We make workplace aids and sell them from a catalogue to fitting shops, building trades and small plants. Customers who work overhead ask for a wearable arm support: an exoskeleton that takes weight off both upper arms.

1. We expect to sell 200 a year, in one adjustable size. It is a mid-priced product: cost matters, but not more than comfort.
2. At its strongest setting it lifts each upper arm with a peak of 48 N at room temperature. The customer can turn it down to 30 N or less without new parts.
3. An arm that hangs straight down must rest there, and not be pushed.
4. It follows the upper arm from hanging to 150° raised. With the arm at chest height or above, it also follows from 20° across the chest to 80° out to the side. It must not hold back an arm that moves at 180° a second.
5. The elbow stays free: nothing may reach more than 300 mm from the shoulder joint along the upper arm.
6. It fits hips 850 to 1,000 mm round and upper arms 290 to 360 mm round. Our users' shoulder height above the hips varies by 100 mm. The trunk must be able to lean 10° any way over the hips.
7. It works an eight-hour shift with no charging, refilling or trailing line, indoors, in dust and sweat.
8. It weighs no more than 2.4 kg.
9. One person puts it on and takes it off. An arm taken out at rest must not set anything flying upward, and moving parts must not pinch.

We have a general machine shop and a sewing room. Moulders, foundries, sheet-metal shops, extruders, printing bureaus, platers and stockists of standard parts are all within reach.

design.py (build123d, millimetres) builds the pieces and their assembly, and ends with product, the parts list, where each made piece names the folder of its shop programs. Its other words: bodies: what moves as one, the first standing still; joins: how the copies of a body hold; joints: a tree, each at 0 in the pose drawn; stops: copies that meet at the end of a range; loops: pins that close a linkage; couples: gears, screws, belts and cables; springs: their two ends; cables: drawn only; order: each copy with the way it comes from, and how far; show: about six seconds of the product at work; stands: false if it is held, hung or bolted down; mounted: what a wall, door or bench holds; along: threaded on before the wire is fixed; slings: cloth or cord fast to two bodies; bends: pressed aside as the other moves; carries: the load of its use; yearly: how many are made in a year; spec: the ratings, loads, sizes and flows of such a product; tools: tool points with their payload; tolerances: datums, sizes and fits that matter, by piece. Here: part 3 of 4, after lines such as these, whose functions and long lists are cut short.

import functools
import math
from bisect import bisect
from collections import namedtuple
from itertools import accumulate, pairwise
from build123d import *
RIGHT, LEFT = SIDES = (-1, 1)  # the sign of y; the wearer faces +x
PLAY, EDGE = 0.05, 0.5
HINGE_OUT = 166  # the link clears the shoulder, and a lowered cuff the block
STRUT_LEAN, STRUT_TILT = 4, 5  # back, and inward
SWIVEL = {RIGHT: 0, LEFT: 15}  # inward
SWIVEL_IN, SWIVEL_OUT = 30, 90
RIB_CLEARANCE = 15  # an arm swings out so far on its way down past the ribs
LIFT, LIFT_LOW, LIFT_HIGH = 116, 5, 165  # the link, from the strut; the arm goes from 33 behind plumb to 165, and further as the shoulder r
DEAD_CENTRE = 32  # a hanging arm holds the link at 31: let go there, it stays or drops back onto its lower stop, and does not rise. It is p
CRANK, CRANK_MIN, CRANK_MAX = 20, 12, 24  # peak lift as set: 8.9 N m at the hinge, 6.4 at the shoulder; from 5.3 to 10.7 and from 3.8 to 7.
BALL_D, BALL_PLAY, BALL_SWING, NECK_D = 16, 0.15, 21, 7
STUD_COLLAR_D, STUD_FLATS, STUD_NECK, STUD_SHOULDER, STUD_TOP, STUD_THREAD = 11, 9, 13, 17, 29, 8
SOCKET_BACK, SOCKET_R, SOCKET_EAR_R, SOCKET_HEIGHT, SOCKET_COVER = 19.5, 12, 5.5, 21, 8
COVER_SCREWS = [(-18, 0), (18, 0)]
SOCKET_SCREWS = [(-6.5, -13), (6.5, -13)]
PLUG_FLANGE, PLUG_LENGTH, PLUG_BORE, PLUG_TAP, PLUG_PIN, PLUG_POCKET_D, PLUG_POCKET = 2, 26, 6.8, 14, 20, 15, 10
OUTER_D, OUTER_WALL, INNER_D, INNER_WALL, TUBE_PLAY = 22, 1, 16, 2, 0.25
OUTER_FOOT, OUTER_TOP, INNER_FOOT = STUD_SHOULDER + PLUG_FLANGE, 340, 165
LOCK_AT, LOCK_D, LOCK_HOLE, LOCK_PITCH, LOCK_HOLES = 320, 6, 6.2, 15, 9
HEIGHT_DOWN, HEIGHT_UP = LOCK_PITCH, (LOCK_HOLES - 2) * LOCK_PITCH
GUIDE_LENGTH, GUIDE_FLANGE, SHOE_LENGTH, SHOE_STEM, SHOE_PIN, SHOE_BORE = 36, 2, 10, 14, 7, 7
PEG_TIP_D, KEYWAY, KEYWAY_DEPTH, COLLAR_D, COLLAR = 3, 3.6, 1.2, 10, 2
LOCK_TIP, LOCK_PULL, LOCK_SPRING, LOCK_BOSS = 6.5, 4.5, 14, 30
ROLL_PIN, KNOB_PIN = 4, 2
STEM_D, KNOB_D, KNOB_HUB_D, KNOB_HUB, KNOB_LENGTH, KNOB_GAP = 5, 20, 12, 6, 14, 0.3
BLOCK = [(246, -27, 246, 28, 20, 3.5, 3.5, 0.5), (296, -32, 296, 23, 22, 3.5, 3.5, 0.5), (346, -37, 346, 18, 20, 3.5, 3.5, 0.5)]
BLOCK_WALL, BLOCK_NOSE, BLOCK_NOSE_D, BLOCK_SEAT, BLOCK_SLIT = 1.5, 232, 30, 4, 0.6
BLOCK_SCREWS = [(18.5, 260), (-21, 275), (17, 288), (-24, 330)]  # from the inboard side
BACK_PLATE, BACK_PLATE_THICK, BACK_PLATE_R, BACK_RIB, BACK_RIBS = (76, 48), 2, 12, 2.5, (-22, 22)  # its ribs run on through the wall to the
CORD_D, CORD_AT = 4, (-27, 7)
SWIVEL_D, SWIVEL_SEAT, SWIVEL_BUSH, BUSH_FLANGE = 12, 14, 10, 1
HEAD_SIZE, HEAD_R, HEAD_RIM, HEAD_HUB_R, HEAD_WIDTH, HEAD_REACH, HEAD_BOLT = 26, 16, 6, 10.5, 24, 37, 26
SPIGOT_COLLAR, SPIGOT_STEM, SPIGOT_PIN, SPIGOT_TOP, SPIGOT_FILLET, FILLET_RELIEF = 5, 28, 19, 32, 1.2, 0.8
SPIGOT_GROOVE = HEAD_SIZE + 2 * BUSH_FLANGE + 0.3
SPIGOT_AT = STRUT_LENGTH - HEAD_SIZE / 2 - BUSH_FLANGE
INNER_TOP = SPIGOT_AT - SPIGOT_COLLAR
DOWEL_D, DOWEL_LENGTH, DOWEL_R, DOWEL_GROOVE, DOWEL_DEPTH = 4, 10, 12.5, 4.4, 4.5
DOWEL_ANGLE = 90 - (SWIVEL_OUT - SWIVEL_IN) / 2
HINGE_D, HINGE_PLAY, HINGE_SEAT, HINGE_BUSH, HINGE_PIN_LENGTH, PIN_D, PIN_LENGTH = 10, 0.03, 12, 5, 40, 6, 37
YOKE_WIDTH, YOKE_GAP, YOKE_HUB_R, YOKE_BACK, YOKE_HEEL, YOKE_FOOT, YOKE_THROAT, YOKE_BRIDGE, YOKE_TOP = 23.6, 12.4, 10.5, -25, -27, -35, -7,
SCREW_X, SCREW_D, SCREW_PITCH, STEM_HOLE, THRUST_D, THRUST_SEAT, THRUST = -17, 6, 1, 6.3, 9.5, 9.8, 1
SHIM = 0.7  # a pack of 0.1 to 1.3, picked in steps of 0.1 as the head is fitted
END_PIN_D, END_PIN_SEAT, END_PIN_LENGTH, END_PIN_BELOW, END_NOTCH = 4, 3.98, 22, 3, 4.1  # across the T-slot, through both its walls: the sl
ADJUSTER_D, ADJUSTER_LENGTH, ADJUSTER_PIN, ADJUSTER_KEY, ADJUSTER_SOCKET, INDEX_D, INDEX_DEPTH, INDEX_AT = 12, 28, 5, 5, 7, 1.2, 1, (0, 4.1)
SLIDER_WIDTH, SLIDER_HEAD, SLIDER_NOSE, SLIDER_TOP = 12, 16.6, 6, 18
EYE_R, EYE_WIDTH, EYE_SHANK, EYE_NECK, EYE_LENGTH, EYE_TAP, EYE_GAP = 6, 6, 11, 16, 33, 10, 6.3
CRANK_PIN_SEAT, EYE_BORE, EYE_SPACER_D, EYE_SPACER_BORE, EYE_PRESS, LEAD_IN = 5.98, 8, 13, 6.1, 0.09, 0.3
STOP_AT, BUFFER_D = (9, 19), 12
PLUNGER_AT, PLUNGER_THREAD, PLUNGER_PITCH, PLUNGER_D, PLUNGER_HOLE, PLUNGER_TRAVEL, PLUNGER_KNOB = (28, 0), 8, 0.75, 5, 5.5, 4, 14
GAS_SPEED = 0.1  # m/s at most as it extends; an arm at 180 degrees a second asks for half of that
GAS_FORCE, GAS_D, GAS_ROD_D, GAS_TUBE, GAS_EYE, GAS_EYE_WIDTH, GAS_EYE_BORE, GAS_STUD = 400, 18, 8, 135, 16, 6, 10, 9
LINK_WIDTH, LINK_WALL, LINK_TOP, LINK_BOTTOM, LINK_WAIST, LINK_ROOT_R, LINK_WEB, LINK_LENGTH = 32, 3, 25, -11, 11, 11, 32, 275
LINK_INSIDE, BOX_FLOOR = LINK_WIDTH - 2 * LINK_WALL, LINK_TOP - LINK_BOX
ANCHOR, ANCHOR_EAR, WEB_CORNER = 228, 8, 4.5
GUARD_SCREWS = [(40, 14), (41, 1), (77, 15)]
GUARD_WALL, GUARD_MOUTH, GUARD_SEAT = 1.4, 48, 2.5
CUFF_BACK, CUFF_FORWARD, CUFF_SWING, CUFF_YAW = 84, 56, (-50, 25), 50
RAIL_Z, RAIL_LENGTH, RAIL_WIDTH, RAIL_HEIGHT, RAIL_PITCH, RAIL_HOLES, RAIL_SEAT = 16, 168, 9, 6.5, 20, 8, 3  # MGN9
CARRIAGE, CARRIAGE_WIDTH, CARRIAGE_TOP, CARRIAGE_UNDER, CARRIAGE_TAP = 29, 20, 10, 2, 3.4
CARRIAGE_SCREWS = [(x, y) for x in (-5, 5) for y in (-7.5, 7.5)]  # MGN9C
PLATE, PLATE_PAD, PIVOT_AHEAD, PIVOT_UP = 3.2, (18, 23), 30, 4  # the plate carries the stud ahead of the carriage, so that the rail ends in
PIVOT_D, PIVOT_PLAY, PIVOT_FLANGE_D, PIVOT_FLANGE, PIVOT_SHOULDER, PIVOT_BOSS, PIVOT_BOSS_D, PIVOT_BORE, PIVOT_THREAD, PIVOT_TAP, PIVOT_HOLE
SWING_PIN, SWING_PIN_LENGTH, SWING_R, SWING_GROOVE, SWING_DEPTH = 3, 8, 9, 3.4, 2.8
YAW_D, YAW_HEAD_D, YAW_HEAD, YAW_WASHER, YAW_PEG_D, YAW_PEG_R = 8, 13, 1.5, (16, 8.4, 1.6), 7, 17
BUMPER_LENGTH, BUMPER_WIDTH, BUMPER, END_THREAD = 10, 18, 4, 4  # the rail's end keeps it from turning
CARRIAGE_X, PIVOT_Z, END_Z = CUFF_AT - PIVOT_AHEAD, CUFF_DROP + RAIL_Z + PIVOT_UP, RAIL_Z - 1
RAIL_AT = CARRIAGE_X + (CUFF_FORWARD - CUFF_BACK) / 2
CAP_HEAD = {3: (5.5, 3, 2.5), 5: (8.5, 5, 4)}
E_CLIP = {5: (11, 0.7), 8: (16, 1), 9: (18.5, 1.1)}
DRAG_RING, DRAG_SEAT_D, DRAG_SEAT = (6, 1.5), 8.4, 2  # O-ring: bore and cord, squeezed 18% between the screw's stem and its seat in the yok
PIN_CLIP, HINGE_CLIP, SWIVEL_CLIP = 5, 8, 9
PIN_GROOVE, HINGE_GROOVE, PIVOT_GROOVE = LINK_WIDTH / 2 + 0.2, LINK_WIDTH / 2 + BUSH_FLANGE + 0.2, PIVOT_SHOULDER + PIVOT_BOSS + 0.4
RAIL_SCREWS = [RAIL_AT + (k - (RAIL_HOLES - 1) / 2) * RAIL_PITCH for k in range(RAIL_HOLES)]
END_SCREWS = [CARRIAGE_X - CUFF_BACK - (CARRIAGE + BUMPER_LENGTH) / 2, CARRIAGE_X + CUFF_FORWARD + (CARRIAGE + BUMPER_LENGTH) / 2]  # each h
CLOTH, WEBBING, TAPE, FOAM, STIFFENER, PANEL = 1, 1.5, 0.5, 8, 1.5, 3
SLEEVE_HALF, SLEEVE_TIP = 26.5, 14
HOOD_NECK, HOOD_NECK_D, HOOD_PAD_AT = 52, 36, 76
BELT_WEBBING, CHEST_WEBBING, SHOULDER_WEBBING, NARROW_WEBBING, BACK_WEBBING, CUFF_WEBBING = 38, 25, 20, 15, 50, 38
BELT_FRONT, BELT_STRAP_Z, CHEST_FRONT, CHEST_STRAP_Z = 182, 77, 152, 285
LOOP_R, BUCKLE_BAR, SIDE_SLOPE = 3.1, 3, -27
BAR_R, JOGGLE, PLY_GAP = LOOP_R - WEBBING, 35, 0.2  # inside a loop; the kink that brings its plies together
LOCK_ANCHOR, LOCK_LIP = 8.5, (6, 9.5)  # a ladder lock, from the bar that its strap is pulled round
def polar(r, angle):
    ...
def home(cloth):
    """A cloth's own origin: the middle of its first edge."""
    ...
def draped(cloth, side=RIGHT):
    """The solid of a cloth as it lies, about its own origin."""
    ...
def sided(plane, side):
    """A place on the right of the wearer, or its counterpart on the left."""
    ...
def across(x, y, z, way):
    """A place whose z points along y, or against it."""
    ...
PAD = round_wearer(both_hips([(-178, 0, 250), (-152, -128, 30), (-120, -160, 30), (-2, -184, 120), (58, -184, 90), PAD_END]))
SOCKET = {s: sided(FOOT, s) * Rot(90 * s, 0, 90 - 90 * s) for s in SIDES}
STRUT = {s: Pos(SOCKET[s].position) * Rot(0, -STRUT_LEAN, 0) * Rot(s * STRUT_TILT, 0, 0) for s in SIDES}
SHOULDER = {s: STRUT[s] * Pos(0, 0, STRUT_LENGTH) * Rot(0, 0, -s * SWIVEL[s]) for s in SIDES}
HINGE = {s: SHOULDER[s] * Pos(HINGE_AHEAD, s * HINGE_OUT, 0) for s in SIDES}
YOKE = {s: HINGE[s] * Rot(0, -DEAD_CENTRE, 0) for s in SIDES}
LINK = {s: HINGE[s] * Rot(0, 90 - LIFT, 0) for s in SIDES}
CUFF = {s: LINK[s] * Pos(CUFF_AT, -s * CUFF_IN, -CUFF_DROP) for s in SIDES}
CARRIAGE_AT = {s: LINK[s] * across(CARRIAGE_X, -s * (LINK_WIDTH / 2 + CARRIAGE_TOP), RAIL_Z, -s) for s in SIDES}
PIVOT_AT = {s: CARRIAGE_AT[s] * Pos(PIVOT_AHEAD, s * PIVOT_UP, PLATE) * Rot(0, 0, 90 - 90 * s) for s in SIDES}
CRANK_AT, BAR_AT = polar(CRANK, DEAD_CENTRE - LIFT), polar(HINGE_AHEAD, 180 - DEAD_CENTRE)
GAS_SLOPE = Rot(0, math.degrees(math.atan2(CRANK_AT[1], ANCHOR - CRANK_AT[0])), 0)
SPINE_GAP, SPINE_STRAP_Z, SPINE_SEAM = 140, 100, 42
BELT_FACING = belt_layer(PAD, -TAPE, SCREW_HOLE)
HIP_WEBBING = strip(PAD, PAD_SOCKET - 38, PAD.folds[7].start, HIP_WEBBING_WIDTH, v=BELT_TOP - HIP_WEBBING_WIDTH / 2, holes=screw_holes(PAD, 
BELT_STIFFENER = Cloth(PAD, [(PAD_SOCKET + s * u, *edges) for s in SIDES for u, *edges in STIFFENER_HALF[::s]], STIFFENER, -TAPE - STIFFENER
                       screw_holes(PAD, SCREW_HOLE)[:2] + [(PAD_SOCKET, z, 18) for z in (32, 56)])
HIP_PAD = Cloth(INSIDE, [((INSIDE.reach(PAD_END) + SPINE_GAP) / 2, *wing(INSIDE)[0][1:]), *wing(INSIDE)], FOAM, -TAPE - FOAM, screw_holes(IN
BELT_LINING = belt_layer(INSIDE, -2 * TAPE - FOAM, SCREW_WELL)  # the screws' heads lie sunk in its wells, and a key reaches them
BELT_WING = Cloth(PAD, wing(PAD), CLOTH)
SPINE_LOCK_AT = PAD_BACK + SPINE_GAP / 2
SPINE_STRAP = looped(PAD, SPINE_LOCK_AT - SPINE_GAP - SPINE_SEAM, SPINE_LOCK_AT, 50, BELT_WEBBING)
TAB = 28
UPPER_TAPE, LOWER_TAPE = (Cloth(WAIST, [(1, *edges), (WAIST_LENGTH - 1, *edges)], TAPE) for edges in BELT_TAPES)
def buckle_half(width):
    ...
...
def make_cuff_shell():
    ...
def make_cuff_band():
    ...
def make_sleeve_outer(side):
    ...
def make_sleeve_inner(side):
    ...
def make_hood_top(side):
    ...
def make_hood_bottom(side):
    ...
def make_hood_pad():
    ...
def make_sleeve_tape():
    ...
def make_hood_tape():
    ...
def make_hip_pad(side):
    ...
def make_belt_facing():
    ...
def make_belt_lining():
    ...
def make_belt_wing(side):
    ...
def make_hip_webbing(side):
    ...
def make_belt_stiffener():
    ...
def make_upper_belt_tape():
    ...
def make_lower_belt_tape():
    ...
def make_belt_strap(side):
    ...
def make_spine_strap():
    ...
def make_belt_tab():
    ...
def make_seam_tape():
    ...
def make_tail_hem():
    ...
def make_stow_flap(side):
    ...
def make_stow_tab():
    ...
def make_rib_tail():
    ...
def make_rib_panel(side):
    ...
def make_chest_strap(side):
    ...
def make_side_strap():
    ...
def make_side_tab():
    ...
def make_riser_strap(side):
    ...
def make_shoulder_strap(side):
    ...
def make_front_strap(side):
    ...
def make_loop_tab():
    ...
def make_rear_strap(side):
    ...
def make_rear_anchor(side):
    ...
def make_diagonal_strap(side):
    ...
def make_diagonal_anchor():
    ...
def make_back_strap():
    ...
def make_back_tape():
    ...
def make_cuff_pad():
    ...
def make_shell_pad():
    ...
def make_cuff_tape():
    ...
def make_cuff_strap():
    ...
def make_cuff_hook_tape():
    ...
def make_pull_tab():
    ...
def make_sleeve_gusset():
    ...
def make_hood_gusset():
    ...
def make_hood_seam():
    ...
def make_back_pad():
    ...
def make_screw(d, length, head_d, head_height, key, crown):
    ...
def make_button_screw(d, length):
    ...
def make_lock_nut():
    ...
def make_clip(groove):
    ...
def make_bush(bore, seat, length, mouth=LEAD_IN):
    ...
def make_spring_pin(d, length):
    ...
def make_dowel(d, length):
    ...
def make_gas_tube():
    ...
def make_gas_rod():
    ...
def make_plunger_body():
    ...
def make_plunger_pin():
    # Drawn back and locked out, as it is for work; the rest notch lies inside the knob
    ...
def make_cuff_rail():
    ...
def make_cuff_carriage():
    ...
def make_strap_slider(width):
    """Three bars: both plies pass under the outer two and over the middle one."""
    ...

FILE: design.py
def make_adjuster(width):
    """A ladder lock: an end bar for the sewn loop, a middle bar for the strap that is set, and a lip that pinches it."""
    first, last = -LOCK_ANCHOR - 3, LOCK_LIP[1]
    with BuildPart() as frame:
        with BuildSketch(Plane.XZ):
            add(outline([(first, -2.5, 2), (last, -2.5, 2), (last, LOOP_R + 2, 1), (LOCK_LIP[0] - 2, LOOP_R + 2, 3), (first, 2.5, 2)]))
        extrude(amount=width / 2 + 3, both=True)
        with BuildSketch(Plane.XZ):
            Polygon((first, -6), (last, -6), (last, LOOP_R), (LOCK_LIP[0], LOOP_R), (LOCK_LIP[0], 6), (first, 6), align=None)
            with Locations((0, 0), (-LOCK_ANCHOR, 0)):
                Circle(BUCKLE_BAR / 2, mode=Mode.SUBTRACT)
        extrude(amount=width / 2 + 0.5, both=True, mode=Mode.SUBTRACT)
    return frame.part


def buckle_end(width, first, last):
    with BuildPart() as frame:
        with BuildSketch():
            with Locations(((first + last) / 2, 0)):
                RectangleRounded(last - first, width + 10, 3)
            Rectangle(4 * LOOP_R + 4, width + 3, mode=Mode.SUBTRACT)
        extrude(amount=LOOP_R, both=True)
        with Locations(across(0, 0, 0, 1)):
            Cylinder(BUCKLE_BAR / 2, width + 4)
    return frame.part


def make_buckle_socket(width):
    with BuildPart() as socket:
        add(buckle_end(width, -6, 14))
        with BuildSketch(Plane.YZ.offset(11)):
            RectangleRounded(width + 10, 11, 3.5)
        extrude(amount=2 * buckle_half(width) - 25)
        with BuildSketch(Plane.YZ.offset(14)):
            Rectangle(width + 5, 2 * LOOP_R + 0.4)
        extrude(amount=2 * width, mode=Mode.SUBTRACT)
        with Locations(*((buckle_half(width) - 5, way * (width / 2 + 8)) for way in SIDES)):
            Hole(8)
    return socket.part


def make_buckle_plug(width):
    with BuildPart() as plug:
        add(buckle_end(width, -6, 13.8))
        with BuildSketch():
            with Locations(*((12, y) for y in (-width / 2, 0, width / 2))):
                RectangleRounded(2 * buckle_half(width) - 28, 4.6, 2, align=(Align.MIN, Align.CENTER))
        extrude(amount=LOOP_R, both=True)
    return plug.part


def make_stow_zip():
    return draped(STOW_ZIP)


def make_sewn_stud(d):
    with BuildPart() as stud:
        Cylinder(d / 2, 2, align=UP)
        fillet(stud.edges().sort_by(Axis.Z)[-1], 1.5)
    return stud.part


def laid(cloth, side=RIGHT):
    return sided(home(cloth), side)


def on_strap(route, u, side, w):
    return sided(route.plane(u, 0, w), side)


def in_loop(route, u, side, way=1):
    """The place of a ladder lock whose strap turns back at u."""
    return on_strap(route, u, side, LOOP_R if way > 0 else -BAR_R) * Rot(90 - 90 * way, 0, 180)


if __name__ == "__main__":
    button = {size: make_button_screw(*size) for size in ((3, 6), (4, 8), (4, 16), (5, 12))}
    cap = {d: make_screw(d, length, *CAP_HEAD[d], d / 10) for d, length in ((3, 6), (5, 35))}
    clip = {groove: make_clip(groove) for groove in E_CLIP}
    adjuster = {width: make_adjuster(width) for width in (BELT_WEBBING, CHEST_WEBBING, SHOULDER_WEBBING, NARROW_WEBBING)}
    roll_pin = {size: make_spring_pin(*size) for size in ((ROLL_PIN, OUTER_D), (ROLL_PIN, INNER_D), (KNOB_PIN, KNOB_HUB_D), (SWING_PIN, SWING_PIN_LENGTH))}
    stiffener, socket, socket_cover, washer = make_belt_stiffener(), make_ball_socket(), make_socket_cover(), tube(9, 4.3, 0, 0.8)
    stud, plug, outer_tube, inner_tube, guide, shoe = make_ball_stud(), make_tube_plug(), make_outer_tube(), make_inner_tube(), make_guide_bush(), make_guide_shoe()
    peg, height_pin, height_spring, knob, block_screw = make_stop_peg(), make_height_pin(), make_height_spring(), make_knob(), make_screw(2.9, 13, 5.5, 2.4, 2.2, 1.2)
    spigot, stop_dowel, head, swivel_bush = make_swivel_spigot(), make_spring_pin(DOWEL_D, DOWEL_LENGTH), make_swivel_head(), make_bush(SWIVEL_D, SWIVEL_SEAT, SWIVEL_BUSH - BUSH_FLANGE, FILLET_RELIEF)
    shoulder_tube, lock_nut, adjusting_head, thrust_washer = make_shoulder_tube(), make_lock_nut(), make_adjusting_head(), tube(ADJUSTER_D, SCREW_D, 0, THRUST)
    yoke, slider, crank_screw, crank_pin, rod_eye = make_yoke(), make_crank_slider(), make_crank_screw(), make_dowel(PIN_D, SLIDER_WIDTH), make_rod_eye()
    link, hinge_pin, link_pin, hinge_bush = make_arm_link(), make_hinge_pin(), make_link_pin(), make_bush(HINGE_D + PLAY, HINGE_SEAT, HINGE_BUSH - BUSH_FLANGE)
    gas_tube, gas_rod, eye_spacer, buffer, plunger_body, plunger_pin = make_gas_tube(), make_gas_rod(), make_eye_spacer(), make_stop_buffer(), make_plunger_body(), make_plunger_pin()
    rail, carriage, cuff_stud, cuff_strap, cuff_hooks = make_cuff_rail(), make_cuff_carriage(), make_cuff_stud(), make_cuff_strap(), make_cuff_hook_tape()
    cuff_pad, cuff_band, shell_pad, cuff_tape, pull_tab = make_cuff_pad(), make_cuff_band(), make_shell_pad(), make_cuff_tape(), make_pull_tab()
    carriage_plate, slide_buffer, cuff_shell, yaw_pin, tip_pad = make_carriage_plate(), make_slide_buffer(), make_cuff_shell(), make_yaw_pin(), make_tip_pad()
    hood_pad, hood_tape, sleeve_tape, back_tape, belt_tab = make_hood_pad(), make_hood_tape(), make_sleeve_tape(), make_back_tape(), make_belt_tab()
    sleeve_gusset, hood_gusset, side_strap, loop_tab, back_pad = make_sleeve_gusset(), make_hood_gusset(), make_side_strap(), make_loop_tab(), make_back_pad()
    hood = {s: SHOULDER[s] * Rot(0, 0, 90 * s) * Rot(90 + 90 * s, 0, 0) for s in SIDES}
    upright, spine, behind_lock = Rot(90, 0, 0), Pos(0, 0, SPINE_STRAP_Z), Pos(-LOCK_ANCHOR - TAB, 0, -LOOP_R)
    belt_locks = [*(in_loop(TAIL_ROUTE, LADDER_AT, s) * Rot(0, 0, -s * LADDER_SKEW) for s in SIDES), spine * in_loop(PAD, SPINE_LOCK_AT, RIGHT)]

    assembly = Compound(children=[
        laid(HIP_PAD) * make_hip_pad(RIGHT),  # Right hip pad-1
        laid(HIP_PAD, LEFT) * make_hip_pad(LEFT),  # Left hip pad-1
        laid(BELT_LINING) * make_belt_lining(),  # Belt lining-1
        laid(BELT_FACING) * make_belt_facing(),  # Belt facing-1
        laid(HIP_WEBBING) * make_hip_webbing(RIGHT),  # Right hip webbing-1
        laid(HIP_WEBBING, LEFT) * make_hip_webbing(LEFT),  # Left hip webbing-1
        Pos(0, 0, 0) * make_belt_cover(RIGHT),  # Right belt cover-1
        Pos(0, 0, 0) * make_belt_cover(LEFT),  # Left belt cover-1
        laid(BELT_WING) * make_belt_wing(RIGHT),  # Right belt wing-1
        laid(BELT_WING, LEFT) * make_belt_wing(LEFT),  # Left belt wing-1
        laid(UPPER_TAPE) * make_upper_belt_tape(),  # Upper belt tape-1
        laid(LOWER_TAPE) * make_lower_belt_tape(),  # Lower belt tape-1
        laid(STOW_FLAP) * make_stow_flap(RIGHT),  # Right stow flap-1
        laid(STOW_FLAP, LEFT) * make_stow_flap(LEFT),  # Left stow flap-1
        *[laid(STOW_TAB, s) * make_stow_tab() for s in SIDES],  # Stow tab
        *[laid(STOW_ZIP, s) * make_stow_zip() for s in SIDES],  # Stow zip
        *[laid(SEAM_TAPE, s) * make_seam_tape() for s in SIDES],  # Seam tape
        *[sided(POCKET_STUD, s) * make_sewn_stud(POCKET_STUD_D) for s in SIDES],  # Pocket stud
        laid(BELT_STRAP) * make_belt_strap(RIGHT),  # Right belt strap-1
        laid(BELT_STRAP, LEFT) * make_belt_strap(LEFT),  # Left belt strap-1
        *[laid(TAIL_HEM, s) * make_tail_hem() for s in SIDES],  # Tail hem

        *[place * adjuster[BELT_WEBBING] for place in belt_locks],  # Ladder lock
        *[place * behind_lock * belt_tab for place in belt_locks],  # Belt tab
        spine * laid(SPINE_STRAP) * make_spine_strap(),  # Spine strap-1
        Plane((BELT_FRONT + LOOP_R, -buckle_half(BELT_WEBBING), BELT_STRAP_Z), (0, 1, 0), (1, 0, 0)).location * make_buckle_plug(BELT_WEBBING),  # Belt buckle plug-1
        Plane((BELT_FRONT + LOOP_R, buckle_half(BELT_WEBBING), BELT_STRAP_Z), (0, -1, 0), (1, 0, 0)).location * make_buckle_socket(BELT_WEBBING),  # Belt buckle socket-1
        *[SOCKET[s] * SOCKET[RIGHT].inverse() * laid(BELT_STIFFENER) * stiffener for s in SIDES],  # Belt stiffener
        *[SOCKET[s] * socket for s in SIDES],  # Ball socket
        *[SOCKET[s] * across(x, BELT_STIFFENER.lift - WEBBING - SOCKET_BACK, z, -1) * washer for s in SIDES for x, z in SOCKET_SCREWS],  # Socket washer
        *[SOCKET[s] * across(x, BELT_STIFFENER.lift - WEBBING - SOCKET_BACK - 0.8, z, -1) * button[4, 16] for s in SIDES for x, z in SOCKET_SCREWS],  # Socket screw, thread lock
        *[SOCKET[s] * socket_cover for s in SIDES],  # Socket cover
        *[SOCKET[s] * Pos(x, y, SOCKET_COVER) * button[4, 16] for s in SIDES for x, y in COVER_SCREWS],  # Cover screw, thread lock

        *[STRUT[s] * stud for s in SIDES],  # Ball stud
        *[STRUT[s] * Pos(0, 0, STUD_SHOULDER) * plug for s in SIDES],  # Tube plug
        *[STRUT[s] * outer_tube for s in SIDES],  # Outer tube
        *[STRUT[s] * across(0, 0, STUD_SHOULDER + PLUG_PIN, 1) * roll_pin[ROLL_PIN, OUTER_D] for s in SIDES],  # Plug pin
        *[STRUT[s] * Pos(0, 0, OUTER_TOP) * guide for s in SIDES],  # Guide bush
        *[STRUT[s] * Rot(0, 0, 90 + 90 * s) * inner_tube for s in SIDES],  # Inner tube
        *[STRUT[s] * Pos(0, 0, INNER_FOOT) * shoe for s in SIDES],  # Guide shoe
        *[STRUT[s] * Pos(0, 0, SPIGOT_AT) * spigot for s in SIDES],  # Swivel spigot
        *[STRUT[s] * across(0, 0, z, 1) * roll_pin[ROLL_PIN, INNER_D] for s in SIDES for z in (INNER_FOOT + SHOE_PIN, INNER_TOP - SPIGOT_PIN)],  # Tube pin
        *[STRUT[s] * Pos(*polar(DOWEL_R, -s * DOWEL_ANGLE), INNER_TOP + DOWEL_LENGTH / 2) * stop_dowel for s in SIDES],  # Stop dowel
        *[STRUT[s] * across(0, s * OUTER_D / 2, LOCK_AT, s) * peg for s in SIDES],  # Stop peg
        *[STRUT[s] * across(0, -s * OUTER_D / 2, LOCK_AT, -s) * height_pin for s in SIDES],  # Height pin
        *[STRUT[s] * across(0, -s * (OUTER_D / 2 + COLLAR), LOCK_AT, -s) * height_spring for s in SIDES],  # Height spring
        *[STRUT[s] * across(0, -s * (LOCK_BOSS + KNOB_GAP), LOCK_AT, -s) * knob for s in SIDES],  # Knob
        *[STRUT[s] * Pos(0, -s * (LOCK_BOSS + KNOB_GAP + KNOB_HUB / 2), LOCK_AT) * roll_pin[KNOB_PIN, KNOB_HUB_D] for s in SIDES],  # Knob pin
        STRUT[RIGHT] * Plane.ZX.location * make_block_body(RIGHT),  # Right block body-1
        STRUT[LEFT] * Plane.ZX.location * make_block_body(LEFT),  # Left block body-1
        STRUT[RIGHT] * Plane.ZX.location * make_block_cover(RIGHT),  # Right block cover-1
        STRUT[LEFT] * Plane.ZX.location * make_block_cover(LEFT),  # Left block cover-1
        *[STRUT[s] * across(x, -s * BLOCK_SEAT, z, -s) * block_screw for s in SIDES for x, z in BLOCK_SCREWS],  # Block screw

        *[SHOULDER[s] * Rot(0, 0, 90 * s) * head for s in SIDES],  # Swivel head
        *[SHOULDER[s] * Rot(flip, 0, 0) * Pos(0, 0, HEAD_SIZE / 2) * swivel_bush for s in SIDES for flip in (0, 180)],  # Swivel bush
        *[STRUT[s] * Pos(0, 0, SPIGOT_AT + SPIGOT_GROOVE) * clip[SWIVEL_CLIP] for s in SIDES],  # Swivel clip
        *[SHOULDER[s] * across(0, 0, 0, s) * shoulder_tube for s in SIDES],  # Shoulder tube
        *[SHOULDER[s] * Pos(0, s * y, HEAD_SIZE / 2) * cap[5] for s in SIDES for y in (HEAD_BOLT, HINGE_OUT)],  # Cross bolt
        *[SHOULDER[s] * Pos(0, s * y, -HEAD_SIZE / 2) * Rot(180, 0, 0) * lock_nut for s in SIDES for y in (HEAD_BOLT, HINGE_OUT)],  # Lock nut
        *[YOKE[s] * yoke for s in SIDES],  # Yoke
        *[YOKE[s] * Pos(SCREW_X, 0, 0) * crank_screw for s in SIDES],  # Crank screw
        *[YOKE[s] * Pos(SCREW_X, 0, YOKE_BRIDGE - THRUST) * tube(THRUST_D, SCREW_D, 0, THRUST) for s in SIDES],  # Collar washer
        *[YOKE[s] * Pos(SCREW_X, 0, YOKE_TOP) * thrust_washer for s in SIDES],  # Thrust washer
        *[YOKE[s] * Pos(SCREW_X, 0, ADJUSTER_AT - SHIM) * tube(ADJUSTER_D, SCREW_D, 0, SHIM) for s in SIDES],  # Head shim
        *[YOKE[s] * Pos(SCREW_X, 0, YOKE_TOP - DRAG_SEAT / 2) * Torus((SCREW_D + DRAG_SEAT_D) / 4, DRAG_RING[1] / 2) for s in SIDES],  # Drag ring
        *[YOKE[s] * Pos(SCREW_X, 0, ADJUSTER_AT) * adjusting_head for s in SIDES],  # Adjusting head
        *[YOKE[s] * across(SCREW_X, 0, ADJUSTER_AT + ADJUSTER_PIN, 1) * roll_pin[KNOB_PIN, ADJUSTER_D] for s in SIDES],  # Head pin
        *[YOKE[s] * across(SCREW_X, -END_PIN_LENGTH / 2, END_PIN_AT[1], 1) * make_dowel(END_PIN_D, END_PIN_LENGTH) for s in SIDES],  # End pin
        *[YOKE[s] * Pos(0, 0, -CRANK) * slider for s in SIDES],  # Crank slider
        *[YOKE[s] * across(0, -SLIDER_WIDTH / 2, -CRANK, 1) * crank_pin for s in SIDES],  # Crank pin

        *[LINK[s] * link for s in SIDES],  # Arm link
        *[LINK[s] * upright * tip_pad for s in SIDES],  # Tip pad
        *[LINK[s] * across(0, way * LINK_WIDTH / 2, 0, way) * hinge_bush for s in SIDES for way in SIDES],  # Hinge bush
        *[LINK[s] * upright * hinge_pin for s in SIDES],  # Hinge pin
        *[LINK[s] * across(0, way * HINGE_GROOVE, 0, way) * clip[HINGE_CLIP] for s in SIDES for way in SIDES],  # Hinge clip
        *[LINK[s] * across(x, 0, z, 1) * link_pin for s in SIDES for x, z in (STOP_AT, (ANCHOR, 0))],  # Link pin
        *[LINK[s] * across(x, way * PIN_GROOVE, z, way) * Rot(0, 0, 90 * way) * clip[PIN_CLIP] for s in SIDES for x, z in (STOP_AT, (ANCHOR, 0)) for way in SIDES],  # Pin clip
        *[LINK[s] * across(STOP_AT[0], 0, STOP_AT[1], 1) * buffer for s in SIDES],  # Stop buffer
        *[LINK[s] * Pos(CRANK_AT[0], 0, CRANK_AT[1]) * GAS_SLOPE * rod_eye for s in SIDES],  # Rod eye
        *[YOKE[s] * across(0, 0, -CRANK, 1) * tube(EYE_BORE, PIN_D + PLAY, -EYE_WIDTH / 2, EYE_WIDTH / 2) for s in SIDES],  # Eye bush
        *[LINK[s] * Pos(CRANK_AT[0], 0, CRANK_AT[1]) * GAS_SLOPE * Pos(EYE_LENGTH, 0, 0) * Rot(0, 90, 0) * gas_rod for s in SIDES],  # Gas spring rod
        *[LINK[s] * Pos(ANCHOR, 0, 0) * GAS_SLOPE * gas_tube for s in SIDES],  # Gas spring tube
        *[LINK[s] * across(ANCHOR, way * LINK_INSIDE / 2, 0, -way) * eye_spacer for s in SIDES for way in SIDES],  # Eye spacer
        *[LINK[s] * across(PLUNGER_AT[0], -s * LINK_WIDTH / 2, PLUNGER_AT[1], -s) * plunger_body for s in SIDES],  # Parking plunger body
        *[LINK[s] * across(PLUNGER_AT[0], -s * LINK_WIDTH / 2, PLUNGER_AT[1], -s) * plunger_pin for s in SIDES],  # Parking plunger pin
        *[LINK[s] * upright * make_guard(RIGHT) for s in SIDES],  # Guard right half
        *[LINK[s] * upright * make_guard(LEFT) for s in SIDES],  # Guard left half
        *[LINK[s] * across(x, way * (LINK_WIDTH / 2 + GUARD_SEAT), z, way) * button[3, 6] for s in SIDES for way in SIDES for x, z in GUARD_SCREWS],  # Guard screw, thread lock

        *[LINK[s] * across(RAIL_AT, -s * LINK_WIDTH / 2, RAIL_Z, -s) * rail for s in SIDES],  # Cuff rail
        *[LINK[s] * across(x, -s * (LINK_WIDTH / 2 + RAIL_SEAT), RAIL_Z, -s) * cap[3] for s in SIDES for x in RAIL_SCREWS],  # Rail screw, thread lock
        *[LINK[s] * across(x, -s * LINK_WIDTH / 2, END_Z, -s) * slide_buffer for s in SIDES for x in END_SCREWS],  # Slide buffer
        *[LINK[s] * across(x, -s * (LINK_WIDTH / 2 + BUMPER), END_Z, -s) * button[4, 8] for s in SIDES for x in END_SCREWS],  # End screw, thread lock
        *[CARRIAGE_AT[s] * carriage for s in SIDES],  # Cuff carriage
        *[CARRIAGE_AT[s] * Pos(0, 0, PLATE / 2) * Rot(90 - 90 * s, 0, 0) * carriage_plate for s in SIDES],  # Carriage plate
        *[CARRIAGE_AT[s] * Pos(x, y, PLATE) * button[3, 6] for s in SIDES for x, y in CARRIAGE_SCREWS],  # Carriage screw, thread lock
        *[PIVOT_AT[s] * cuff_stud for s in SIDES],  # Cuff stud
        *[PIVOT_AT[s] * Pos(0, 0, -PLATE) * Rot(180, 0, 0) * button[5, 12] for s in SIDES],  # Stud screw, thread lock
        *[PIVOT_AT[s] * Pos(0, SWING_R, SWING_PIN_LENGTH / 2 - PLATE + LEAD_IN) * roll_pin[SWING_PIN, SWING_PIN_LENGTH] for s in SIDES],  # Swing pin
        *[PIVOT_AT[s] * Pos(0, 0, PIVOT_GROOVE) * Rot(0, 0, -90) * clip[HINGE_CLIP] for s in SIDES],  # Cuff clip
        CUFF[RIGHT] * make_cuff_hanger(RIGHT),  # Right cuff hanger-1
        CUFF[LEFT] * make_cuff_hanger(LEFT),  # Left cuff hanger-1
        *[CUFF[s] * Rot(0, 0, 90 + 90 * s) * cuff_shell for s in SIDES],  # Cuff shell
        *[CUFF[s] * yaw_pin for s in SIDES],  # Yaw pin
        *[CUFF[s] * Pos(0, 0, HANGER_HIGH) * tube(*YAW_WASHER[:2], 0, YAW_WASHER[2]) for s in SIDES],  # Yaw washer
        *[CUFF[s] * Pos(0, 0, YAW_GROOVE[1]) * clip[PIN_CLIP] for s in SIDES],  # Yaw clip
        *[CUFF[s] * laid(SHELL_PAD) * shell_pad for s in SIDES],  # Shell pad
        *[CUFF[s] * laid(CUFF_PAD, s) * cuff_pad for s in SIDES],  # Cuff pad
        *[CUFF[s] * laid(CUFF_BAND, s) * cuff_band for s in SIDES],  # Cuff band
        *[CUFF[s] * laid(CUFF_TAPE, s) * cuff_tape for s in SIDES],  # Cuff tape
        *[CUFF[s] * laid(CUFF_STRAP, s) * cuff_strap for s in SIDES],  # Cuff strap
        *[CUFF[s] * laid(CUFF_HOOK, s) * cuff_hooks for s in SIDES],  # Cuff hook tape
        *[CUFF[s] * laid(PULL_TAB, s) * pull_tab for s in SIDES],  # Pull tab

        HINGE[RIGHT] * upright * make_sleeve_outer(RIGHT),  # Right sleeve outer-1
        HINGE[LEFT] * upright * make_sleeve_outer(LEFT),  # Left sleeve outer-1
        HINGE[RIGHT] * upright * make_sleeve_inner(RIGHT),  # Right sleeve inner-1
        HINGE[LEFT] * upright * make_sleeve_inner(LEFT),  # Left sleeve inner-1
        *[HINGE[s] * Pos(0, s * (SLEEVE_HALF + TAPE / 2), 0) * upright * sleeve_tape for s in SIDES],  # Sleeve tape
        hood[RIGHT] * make_hood_top(RIGHT),  # Right hood top-1
        hood[LEFT] * make_hood_top(LEFT),  # Left hood top-1
        hood[RIGHT] * make_hood_bottom(RIGHT),  # Right hood bottom-1
        hood[LEFT] * make_hood_bottom(LEFT),  # Left hood bottom-1
        *[SHOULDER[s] * Pos(0, s * HOOD_PAD_AT, 0) * upright * hood_pad for s in SIDES],  # Hood pad
        *[HINGE[s] * Pos(0, s * (SLEEVE_HALF + TAPE / 2), 0) * upright * hood_tape for s in SIDES],  # Hood tape
        *[SHOULDER[s] * laid(HOOD_SEAM, s) * make_hood_seam() for s in SIDES],  # Hood seam
        *[HINGE[s] * laid(SLEEVE_GUSSET) * sleeve_gusset for s in SIDES],  # Sleeve gusset
        *[HINGE[s] * laid(HOOD_GUSSET) * hood_gusset for s in SIDES],  # Hood gusset

        laid(RIB_PANEL) * make_rib_panel(RIGHT),  # Right rib panel-1
        laid(RIB_PANEL, LEFT) * make_rib_panel(LEFT),  # Left rib panel-1
        *[laid(RIB_TAIL, s) * make_rib_tail() for s in SIDES],  # Rib tail
        *[sided(RIB.plane(*RIB_STUD, WEBBING + PANEL), s) * make_sewn_stud(RIB_STUD_D) for s in SIDES],  # Rib stud
        laid(CHEST_STRAP) * make_chest_strap(RIGHT),  # Right chest strap-1
        laid(CHEST_STRAP, LEFT) * make_chest_strap(LEFT),  # Left chest strap-1
        *[laid(SIDE_STRAP, s) * side_strap for s in SIDES],  # Side strap
        *[laid(SIDE_TAB, s) * make_side_tab() for s in SIDES],  # Side tab
        laid(RISER_STRAP) * make_riser_strap(RIGHT),  # Right riser strap-1
        laid(RISER_STRAP, LEFT) * make_riser_strap(LEFT),  # Left riser strap-1
        laid(FRONT_STRAP) * make_front_strap(RIGHT),  # Right front strap-1
        laid(FRONT_STRAP, LEFT) * make_front_strap(LEFT),  # Left front strap-1
        laid(SHOULDER_STRAP) * make_shoulder_strap(RIGHT),  # Right shoulder strap-1
        laid(SHOULDER_STRAP, LEFT) * make_shoulder_strap(LEFT),  # Left shoulder strap-1
        *[on_strap(SHOULDER_ROUTE, BACK_PLATE_AT, s, -BACK_PLATE_THICK - FOAM / 2) * back_pad for s in SIDES],  # Back pad
        laid(REAR_STRAP) * make_rear_strap(RIGHT),  # Right rear strap-1
        laid(REAR_STRAP, LEFT) * make_rear_strap(LEFT),  # Left rear strap-1
        laid(REAR_ANCHOR) * make_rear_anchor(RIGHT),  # Right rear anchor-1
        laid(REAR_ANCHOR, LEFT) * make_rear_anchor(LEFT),  # Left rear anchor-1
        laid(DIAGONAL_STRAP) * make_diagonal_strap(RIGHT),  # Right diagonal strap-1
        laid(DIAGONAL_STRAP, LEFT) * make_diagonal_strap(LEFT),  # Left diagonal strap-1
        *[in_loop(DIAGONAL_ROUTE, DIAGONAL_LOCK, s) * behind_lock * Pos(TAB - ANCHOR_TAB, 0, 0) * make_diagonal_anchor() for s in SIDES],  # Diagonal anchor
        *[in_loop(SHOULDER_ROUTE, SHOULDER_LOCK, s) * behind_lock * loop_tab for s in SIDES],  # Loop tab
        laid(BACK_STRAP) * make_back_strap(),  # Back strap-1
        *[on_strap(BACK_ROUTE, u - 3, s, WEBBING) * back_tape for s in SIDES for u in BACK_KEEPERS],  # Back tape
        Plane((CHEST_FRONT + LOOP_R, -buckle_half(CHEST_WEBBING), CHEST_STRAP_Z), (0, 1, 0), (1, 0, 0)).location * make_buckle_plug(CHEST_WEBBING),  # Chest buckle plug-1
        Plane((CHEST_FRONT + LOOP_R, buckle_half(CHEST_WEBBING), CHEST_STRAP_Z), (0, -1, 0), (1, 0, 0)).location * make_buckle_socket(CHEST_WEBBING),  # Chest buckle socket-1
        *[in_loop(SIDE_ROUTE.backward(SIDE_END), SIDE_LOCK, s) * adjuster[CHEST_WEBBING] for s in SIDES],  # Side adjuster
        *[on_strap(BACK_ROUTE, BACK_SLIDER, s, -PLY_GAP / 2) * make_strap_slider(BACK_WEBBING) for s in SIDES],  # Back adjuster
        *[in_loop(route, u, s, way) * adjuster[SHOULDER_WEBBING] for s in SIDES for route, u, way in ((RISER_ROUTE, RISER_LOCK, -1), (SHOULDER_ROUTE, SHOULDER_LOCK, 1))],  # Shoulder adjuster
        *[in_loop(route, u, s) * adjuster[NARROW_WEBBING] for s in SIDES for route, u in ((DIAGONAL_ROUTE, DIAGONAL_LOCK), (REAR_ROUTE, REAR_LOCK))],  # Narrow adjuster
    ])

# The product

HAND = {RIGHT: "Right", LEFT: "Left"}


def copies(s, name, each=1):
    """One side's copies of a piece that both sides share."""
    return [f"{name}-{k + 1 + each * (s == LEFT)}" for k in range(each)]


def one(s, name):
    """One side's copy; a name in small letters is a handed piece."""
    return f"{HAND[s]} {name}-1" if name.islower() else copies(s, name)[0]


def some(s, *names):
    return [copy for name in names for copy in (copies(s, *name) if isinstance(name, tuple) else [one(s, name)])]


def named(s, name):
    return f"{HAND[s].lower()} {name}"


def at(frame, *point):
    return list((frame * Pos(*point)).position)


def way(frame, *direction):
    return list((frame * Pos(*direction)).position - frame.position)


def made(material, finish, *names, **more):
    names = [full for name in names for full in ([f"{hand} {name}" for hand in HAND.values()] if name.islower() else [name])]
    return {name: {"folder": name.lower().replace(" ", "_"), "material": material, "finish": finish, **more} for name in names}


def bought(what, material, finish, *names, **more):
    return {name: {"bought": what, "material": material, "finish": finish, **more} for name in names}


def thread(male, d, pitch, first, last):
    return {"male": male, "d": d, "pitch": pitch, "from": list(first), "to": list(last)}


BLACK_CLOTH, BLACK_WEBBING, BLUE_TAPE, BLACK_ANODISED, BLACK_PLASTIC = "#26272b fabric", "#2b2b29 fabric", "#35b6e8 fabric", "#1b1c1e anodised", "#1e1e20 plastic"
GAS_SPRING = f"gas spring 8/18, 60 stroke, {GAS_FORCE} N, damped to {GAS_SPEED} m/s, with grease chamber, M6 rod end and {GAS_EYE_BORE} mm eye"  # it is parked rod up: the grease keeps its seal wet
PLUNGER = "lock-out index plunger with rest position, M8x0.75, 5 mm pin"  # the short kind for thin walls, as GN 822 type C: four pitches engage in the link's flange
LINEAR_GUIDE = f"miniature linear guide MGN9C, rail {RAIL_LENGTH} long"

pieces = {
    **made("foam", BLACK_CLOTH, "hip pad", "Cuff pad", "Shell pad", "Hood pad", "Back pad", "Tip pad"),
    **made("fabric", BLACK_CLOTH, "Belt lining", "Belt facing", "belt cover", "belt wing", "stow flap", "rib panel", "sleeve outer", "sleeve inner", "hood top", "hood bottom", "Sleeve gusset", "Hood gusset", "Cuff hook tape"),
    **made("fabric", BLACK_WEBBING, "belt strap", "Tail hem", "Spine strap", "Belt tab", "Seam tape", "chest strap", "Side strap", "Side tab", "riser strap", "front strap", "shoulder strap", "rear strap",
           "diagonal strap", "hip webbing", "rear anchor", "Diagonal anchor", "Hood seam", "Loop tab", "Back strap", "Rib tail", "Cuff band", "Cuff strap"),
    **made("fabric", BLUE_TAPE, "Upper belt tape", "Lower belt tape", "Sleeve tape", "Hood tape", "Cuff tape", "Back tape", "Pull tab", "Stow tab"),
    **made("acetal (POM)", BLACK_PLASTIC, "Ball socket", "Socket cover", "Guide bush", "Guide shoe", "Eye spacer", "Knob"),
    **made("PA12", "#3c3f42 plastic", "block body", "block cover"),
    **made("PA12", BLACK_PLASTIC, "Guard right half", "Guard left half", "cuff hanger", "Cuff shell"),
    **made("TPU", "#c98a2b plastic", "Stop buffer", "Slide buffer"),
    **made("aluminium 6061-T6", BLACK_ANODISED, "Outer tube", "Swivel head", "Shoulder tube", "Arm link"),
    **made("aluminium 6061-T6", "aluminium", "Belt stiffener"),
    **made("aluminium 6061-T6", "aluminium", "Tube plug", threads=[thread(False, STUD_THREAD, 1.25, (0, 0, 0), (0, 0, PLUG_TAP))]),
    **made("aluminium 7075-T6", BLACK_ANODISED, "Yoke", "Swivel spigot", "Adjusting head", "Carriage plate", "Cuff stud", "Yaw pin"),
    **made("stainless steel 303", "stainless steel", "Stop peg", "Height pin"),
    **made("stainless steel 303", "stainless steel", "Ball stud", threads=[thread(True, STUD_THREAD, 1.25, (0, 0, STUD_SHOULDER + STUD_RELIEF[2]), (0, 0, STUD_TOP))]),
    **made("stainless steel 303", "stainless steel", "Crank screw", threads=[thread(True, SCREW_D, SCREW_PITCH, (0, 0, SCREW_END), (0, 0, SCREW_RELIEF[1]))]),
    **made("stainless spring steel 301", "stainless steel", "Height spring"),
    **made("stainless steel 420", "stainless steel", "Hinge pin", "Link pin"),
    **made("aluminium 7075-T6", "aluminium", "Inner tube", "Rod eye"),
    **made("phosphor bronze", "bronze", "Crank slider", threads=[thread(False, SCREW_D, SCREW_PITCH, (SCREW_X, 0, NOTCH_TOP), (SCREW_X, 0, SLIDER_TOP))]),
    **bought(GAS_SPRING, "steel", "black paint", "Gas spring tube", grams=85),
    **bought(GAS_SPRING, "steel", "chrome", "Gas spring rod", grams=41, threads=[thread(True, SCREW_D, SCREW_PITCH, (0, 0, 0), (0, 0, -GAS_STUD))]),
    **bought(PLUNGER, "stainless steel 303", "stainless steel", "Parking plunger body", grams=6, threads=[thread(True, PLUNGER_THREAD, PLUNGER_PITCH, (0, 0, 0), (0, 0, -LINK_WALL - 0.5))]),
    **bought(PLUNGER, "stainless steel 303", BLACK_PLASTIC, "Parking plunger pin", grams=5),
    **bought(LINEAR_GUIDE, "stainless steel 420", "stainless steel", "Cuff rail", grams=round(0.38 * RAIL_LENGTH)),
    **bought(LINEAR_GUIDE, "stainless steel 420", "stainless steel", "Cuff carriage", grams=16, threads=[thread(False, 3, 0.5, (x, y, 0), (x, y, -CARRIAGE_TAP)) for x, y in CARRIAGE_SCREWS]),
    **bought("flanged polymer bush 12x14x10", "acetal (POM)", "#d8cf9a plastic", "Swivel bush"),
    **bought("flanged polymer bush 10x12x5", "acetal (POM)", "#d8cf9a plastic", "Hinge bush"),
    **bought("polymer sleeve bush 6x8x6", "acetal (POM)", "#d8cf9a plastic", "Eye bush"),
    **bought("polymer thrust washer 6x12x1", "acetal (POM)", "#d8cf9a plastic", "Thrust washer"),
    **bought("bronze thrust washer 6x9.5x1", "phosphor bronze", "bronze", "Collar washer"),
    **bought("shim rings DIN 988 6x12, pack picked at assembly", "stainless steel 304", "stainless steel", "Head shim"),
    **bought("hardened dowel pin ISO 8734 4x22", "stainless steel 420", "stainless steel", "End pin"),
    **bought("spring pin ISO 8752 4x22", "stainless spring steel 301", "blackened steel", "Plug pin"),
    **bought("spring pin ISO 8752 4x16", "stainless spring steel 301", "blackened steel", "Tube pin"),
    **bought("spring pin ISO 8752 4x10", "stainless spring steel 301", "blackened steel", "Stop dowel"),
    **bought("spring pin ISO 8752 3x8", "stainless spring steel 301", "blackened steel", "Swing pin"),
    **bought("hardened dowel pin ISO 8734 6x12", "stainless steel 420", "stainless steel", "Crank pin"),

    **bought("spring pin ISO 8752 2x12", "stainless spring steel 301", "blackened steel", "Knob pin", "Head pin"),
    **bought("side-release buckle for 38 mm webbing", "acetal (POM)", BLACK_PLASTIC, "Belt buckle plug", "Belt buckle socket"),
    **bought("side-release buckle for 25 mm webbing", "acetal (POM)", BLACK_PLASTIC, "Chest buckle plug", "Chest buckle socket"),
    **bought("strap adjuster clip, ladder lock, for 25 mm webbing", "acetal (POM)", BLACK_PLASTIC, "Side adjuster"),
    **bought("strap adjuster clip, three-bar, for 50 mm webbing", "acetal (POM)", BLACK_PLASTIC, "Back adjuster"),
    **bought("strap adjuster clip, ladder lock, for 38 mm webbing", "acetal (POM)", BLACK_PLASTIC, "Ladder lock"),
    **bought("strap adjuster clip, ladder lock, for 20 mm webbing", "acetal (POM)", BLACK_PLASTIC, "Shoulder adjuster"),
    **bought("strap adjuster clip, ladder lock, for 15 mm webbing", "acetal (POM)", BLACK_PLASTIC, "Narrow adjuster"),
    **bought("nylon coil zip no. 3", "fabric", "#44464b fabric", "Stow zip"),
    **bought("sew-on stud, 13 mm", "acetal (POM)", "#3c3f42 plastic", "Rib stud"),
    **bought("sew-on stud, 8 mm", "acetal (POM)", "#3c3f42 plastic", "Pocket stud"),
    **{name: {"bought": what} for name, what in {  # the screws' thread lock is a nylon patch
        "Socket washer": "ISO7089 M4", "Drag ring": "ORING {}x{}".format(*DRAG_RING), "Socket screw, thread lock": "ISO7380 M4x16", "Cover screw, thread lock": "ISO7380 M4x16", "Guard screw, thread lock": "ISO7380 M3x6", "Block screw": "TAPPING 2.9x13",
        "Rail screw, thread lock": "ISO4762 M3x6", "End screw, thread lock": "ISO7380 M4x8", "Carriage screw, thread lock": "ISO7380 M3x6", "Stud screw, thread lock": "ISO7380 M5x12", "Yaw washer": "NYLON M8", "Cross bolt": "ISO4762 M5x35", "Lock nut": "ISO7040 M5",
        "Swivel clip": f"DIN6799 {SWIVEL_CLIP}", "Hinge clip": f"DIN6799 {HINGE_CLIP}", "Cuff clip": f"DIN6799 {HINGE_CLIP}", "Pin clip": f"DIN6799 {PIN_CLIP}", "Yaw clip": f"DIN6799 {PIN_CLIP}"}.items()},
}


def bodies(s):
    return {named(s, name): members for name, members in {
        "strut": some(s, "Outer tube", "Ball stud", "Tube plug", "Plug pin", "Guide bush", "Stop peg", "Height spring", "block body", "block cover", ("Block screw", 4), "Back pad",
                      "Side tab", "Side adjuster", "Side strap", "Back adjuster", "shoulder strap"),
        "height pin": some(s, "Height pin", "Knob", "Knob pin"),
        "mast": some(s, "Inner tube", "Guide shoe", "Swivel spigot", ("Tube pin", 2), "Stop dowel", "Swivel clip"),
        "shoulder": some(s, "Swivel head", ("Swivel bush", 2), "Shoulder tube", ("Cross bolt", 2), ("Lock nut", 2), "Yoke", "End pin", "Collar washer", "Thrust washer", "Drag ring",
                         "Hood pad", "hood top", "hood bottom", "Hood tape", "Hood seam", "Hood gusset"),
        "crank screw": some(s, "Crank screw", "Head shim", "Adjusting head", "Head pin"),
        "slider": some(s, "Crank slider", "Crank pin"),
        "arm": some(s, "Arm link", ("Hinge bush", 2), "Hinge pin", ("Hinge clip", 2), ("Link pin", 2), ("Pin clip", 4), "Stop buffer", "Parking plunger body", "Guard right half", "Guard left half",
                    ("Guard screw, thread lock", 6), "Cuff rail", ("Rail screw, thread lock", RAIL_HOLES), ("End screw, thread lock", 2), ("Slide buffer", 2), "Tip pad", "sleeve outer", "sleeve inner", "Sleeve tape", "Sleeve gusset"),
        "gas tube": some(s, "Gas spring tube", ("Eye spacer", 2)),
        "gas rod": some(s, "Gas spring rod", "Rod eye", "Eye bush"),
        "parking pin": some(s, "Parking plunger pin"),
        "carriage": some(s, "Cuff carriage", "Carriage plate", "Cuff stud", "Stud screw, thread lock", "Swing pin", ("Carriage screw, thread lock", 4), "Cuff clip"),
        "hanger": some(s, "cuff hanger"),
        "cuff": some(s, "Cuff shell", "Yaw pin", "Yaw washer", "Yaw clip", "Shell pad", "Cuff pad", "Cuff band", "Cuff tape", "Cuff strap", "Cuff hook tape", "Pull tab"),
    }.items()}


def adjusted(s):
    """Each ladder lock, with the strap that is pulled through it and the one that is sewn round its end bar."""
    return list(zip(some(s, ("Shoulder adjuster", 2), ("Narrow adjuster", 2)), some(s, "riser strap", "shoulder strap", "diagonal strap", "rear strap"), some(s, "front strap", "Loop tab", "Diagonal anchor", "rear anchor")))


def joins(s):
    # Every loop that is not set by an adjuster is closed with a box stitch and a bar tack
    pairs = {
        "sew": [("belt wing", "stow flap"), ("belt wing", "Seam tape"), ("stow flap", "Stow tab"), ("stow flap", "Stow zip"), ("belt strap", "Tail hem"), ("belt cover", "Pocket stud"),
                ("belt wing", "Belt tab"), ("Ladder lock", "Belt tab"), ("Side tab", "block cover"), ("Side tab", "Side adjuster"),
                *(("rib panel", name) for name in ("diagonal strap", "chest strap", "riser strap", "Side strap", "Rib tail", "Rib stud")), ("front strap", "shoulder strap"),
                ("Loop tab", "rear strap"), ("rear anchor", "hip webbing"), ("Diagonal anchor", "belt cover"), ("belt cover", "hip webbing"), ("Hood seam", "hood top"), ("Hood seam", "hood bottom"),
                ("sleeve outer", "sleeve inner"), ("sleeve outer", "Sleeve tape"), ("hood top", "hood bottom"), ("hood bottom", "Hood tape"),
                ("sleeve outer", "Sleeve gusset"), ("sleeve inner", "Sleeve gusset"), ("Sleeve gusset", "Hood gusset"), ("Hood gusset", "hood top"), ("Hood gusset", "hood bottom"),
                ("Cuff band", "Cuff pad"), ("Cuff band", "Cuff strap"), ("Cuff strap", "Cuff tape"), ("Cuff strap", "Cuff shell"), ("Cuff strap", "Cuff hook tape"), ("Cuff strap", "Pull tab")],
        "glue": [("Tube plug", "Outer tube"), ("Swivel spigot", "Inner tube"), ("Shoulder tube", "Swivel head"), ("Shoulder tube", "Yoke"), ("Hood pad", "Shoulder tube"), ("Hood pad", "hood top"), ("Hood pad", "hood bottom"),
                 ("Back pad", "block body"), ("Shell pad", "Cuff shell"), ("Tip pad", "Arm link")],
        "press": [("Plug pin", "Tube plug"), ("Stop dowel", "Swivel spigot"), ("Knob pin", "Knob"), ("Head pin", "Adjusting head"), ("Crank pin", "Crank slider"), ("Eye bush", "Rod eye"), ("Swing pin", "Cuff stud"),
                  ("End pin", "Yoke")],
        "clamp": [("block body", "Outer tube"), ("Side adjuster", "Side strap"), ("Ladder lock", "belt strap")],
    }
    return [
        *([one(s, a), one(s, b), how] for how, found in pairs.items() for a, b in found),
        *(["Belt facing-1", one(s, name), how] for name, how in (("belt cover", "sew"), ("belt wing", "sew"), ("hip webbing", "sew"), ("rear anchor", "sew"), ("hip pad", "glue"))),
        ["Belt lining-1", one(s, "hip pad"), "glue"], [one(s, "Back adjuster"), "Back strap-1", "clamp"],
        *([tape, one(s, "belt cover"), "sew"] for tape in ("Upper belt tape-1", "Lower belt tape-1")),
        *([copy, "Back strap-1", "sew"] for copy in copies(s, "Back tape", 2)),
        *([copy, one(s, seat), "press"] for name, seat in (("Swivel bush", "Swivel head"), ("Hinge bush", "Arm link"), ("Eye spacer", "Gas spring tube"), ("Tube pin", "Inner tube")) for copy in copies(s, name, 2)),
        *(join for lock, pulled, sewn in adjusted(s) for join in ([lock, pulled, "clamp"], [lock, sewn, "sew"])),
    ]


def ball_range(own, other):
    """How far the strut swings each way before its neck meets the cover's cone."""
    swing = math.degrees(math.acos(math.cos(math.radians(BALL_SWING)) / math.cos(math.radians(other))))
    return [round(-swing - own, 1), round(swing - own, 1)]


def joints(s):
    def joint(name, kind, on, moves, frame, point, axis, **more):
        return {"name": named(s, name), "type": kind, "on": on if on == "belt" else named(s, on), "moves": named(s, moves), "at": at(frame, *point), "axis": way(frame, *axis), **more}

    past_ribs = {named(s, "swivel"): SWIVEL[s] + RIB_CLEARANCE}
    # The wearer's trunk and arm place foot and swivel; the arm is the load that balances the lift and places the cuff, which hangs from its stud when empty; the straps, not a stop, end the ball's turn
    # For work the plunger's knob sits in its rest notch, which holds the pin clear of the yoke at every angle. To park, the wearer lets the arm hang, and with the other hand pulls the knob and turns it
    # out of the notch; the pin drops into the yoke's hole, and the cuff may be opened. The yoke has no ramp, so that a swinging arm cannot latch itself, and a parked arm's hand still reaches the other cuff
    return [
        joint("foot", "ball", "belt", "strut", STRUT[s], (0, 0, 0), (0, 0, 1), range={"tilt": ball_range(-STRUT_LEAN, STRUT_TILT), "lean": ball_range(-s * STRUT_TILT, STRUT_LEAN), "turn": [-10, 10]}, holds_by="hand"),
        joint("height lock", "slide", "strut", "height pin", STRUT[s], (0, -s * OUTER_D / 2, LOCK_AT), (0, -s, 0), range=[0, LOCK_PULL]),
        joint("height", "slide", "strut", "mast", STRUT[s], (0, 0, LOCK_AT), (0, 0, 1), range=[-HEIGHT_DOWN, HEIGHT_UP], after={named(s, "height lock"): LOCK_PULL}, holds_by=some(s, "Height pin", "Inner tube")),
        joint("swivel", "hinge", "mast", "shoulder", SHOULDER[s], (0, 0, 0), (0, 0, s), range=[SWIVEL[s] - SWIVEL_IN, SWIVEL[s] + SWIVEL_OUT], holds_by="hand"),
        joint("lift", "hinge", "shoulder", "arm", HINGE[s], (0, 0, 0), (0, -1, 0), range=[LIFT_LOW - LIFT, LIFT_HIGH - LIFT], after=past_ribs, holds_by="load"),
        joint("assist setting", "hinge", "shoulder", "crank screw", YOKE[s], (SCREW_X, 0, (YOKE_BRIDGE + YOKE_TOP) / 2), (0, 0, 1), range=[360 * (r - CRANK) / SCREW_PITCH for r in (CRANK_MIN, CRANK_MAX)],
              holds_by=some(s, "Drag ring", "Crank screw")),
        joint("crank", "slide", "shoulder", "slider", YOKE[s], (0, 0, -CRANK), (0, 0, -1), range=[CRANK_MIN - CRANK, CRANK_MAX - CRANK]),
        joint("gas eye", "hinge", "arm", "gas tube", LINK[s], (ANCHOR, 0, 0), (0, -1, 0)),
        joint("gas stroke", "slide", "gas tube", "gas rod", LINK[s] * Pos(ANCHOR, 0, 0) * GAS_SLOPE, (-GAS_EYE - GAS_TUBE, 0, 0), (-1, 0, 0)),
        joint("parking", "slide", "arm", "parking pin", LINK[s], (PLUNGER_AT[0], -s * LINK_WIDTH / 2, PLUNGER_AT[1]), (0, -s, 0), range=[-PLUNGER_TRAVEL, 0],
              after={**past_ribs, named(s, "lift"): DEAD_CENTRE - LIFT}, holds_by=some(s, "Parking plunger body", "Parking plunger pin")),
        joint("cuff slide", "slide", "arm", "carriage", CARRIAGE_AT[s], (0, 0, -CARRIAGE_TOP / 2), (1, 0, 0), range=[-CUFF_BACK, CUFF_FORWARD], after=past_ribs, holds_by="load"),
        joint("cuff swing", "hinge", "carriage", "hanger", PIVOT_AT[s], (0, 0, PIVOT_SHOULDER + PIVOT_BOSS / 2), (0, 0, s), range=list(CUFF_SWING), after=past_ribs, holds_by="load"),
        joint("cuff yaw", "hinge", "hanger", "cuff", CUFF[s], (0, 0, PIVOT_Z), (0, 0, s), range=[-CUFF_YAW, CUFF_YAW], holds_by="load"),
    ]


def stops(s):
    ends = [("height", (-HEIGHT_DOWN, HEIGHT_UP), "Stop peg", "Inner tube"), ("swivel", (SWIVEL[s] - SWIVEL_IN, SWIVEL[s] + SWIVEL_OUT), "Stop dowel", "Swivel head"), ("lift", (LIFT_LOW - LIFT, LIFT_HIGH - LIFT), "Stop buffer", "Yoke"),
            ("height lock", (0,), "Height pin", "Outer tube"), ("height lock", (LOCK_PULL,), "Height pin", "block body"), ("crank", (CRANK_MAX - CRANK,), "Crank slider", "End pin"),
            ("cuff swing", CUFF_SWING, "Swing pin", "cuff hanger"), ("cuff yaw", (-CUFF_YAW, CUFF_YAW), "Cuff shell", "cuff hanger")]
    return [{"joint": named(s, name), "at": end, "between": some(s, a, b)} for name, found, a, b in ends for end in found] + [
        {"joint": named(s, "cuff slide"), "at": end, "between": [one(s, "Cuff carriage"), buffer]} for end, buffer in zip((-CUFF_BACK, CUFF_FORWARD), copies(s, "Slide buffer", 2))]


def wrinkles(s):
    """Limp cloth, and the piece that pushes it aside: the covers as link and cuff near their stops, and the back strap's tapes and the rear anchor as a strut leans."""
    met = [(some(s, "sleeve outer", "sleeve inner", "Sleeve gusset"), some(s, "Adjusting head", "Crank screw")), (some(s, "Hood gusset"), some(s, "Parking plunger pin", "Rod eye")),
           (some(s, "sleeve inner"), some(s, "Stud screw, thread lock")),
           (copies(s, "Back tape", 2), some(s, "block body", "Back pad", "Back adjuster")), (some(s, "rear anchor"), some(s, "Outer tube", "Tube plug"))]
    return [[cloth, piece] for cloths, others in met for cloth in cloths for piece in others]


def cords(s):
    strut, keeper = named(s, "strut"), sided(BACK_ROUTE.plane(BACK_KEEPERS[0], -BACK_WEBBING / 2, WEBBING / 2), s)
    start = [strut, at(STRUT[s], CORD_AT[0], -s * CORD_AT[1], BLOCK[-1][0] - BLOCK_WALL), way(STRUT[s], 0, 0, 1)]
    return [
        {"d": CORD_D, "finish": "black rubber", "through": [start, [strut, at(STRUT[s], -50, -s * 20, 352), way(STRUT[s], -0.3, -s * 0.2, -1)], [strut, at(keeper, 0, 0, 0), way(keeper, 0, -s, 0)]]},
    ]


def put(what, frame=None, direction=None, travel=40):
    what = what if isinstance(what, list) else [what]
    return {"put": what, **({"from": way(frame, *direction), "travel": travel} if frame else {})}


def threaded(*what):
    return [{"put": [copy], "in_place": "threaded"} for copy in what]
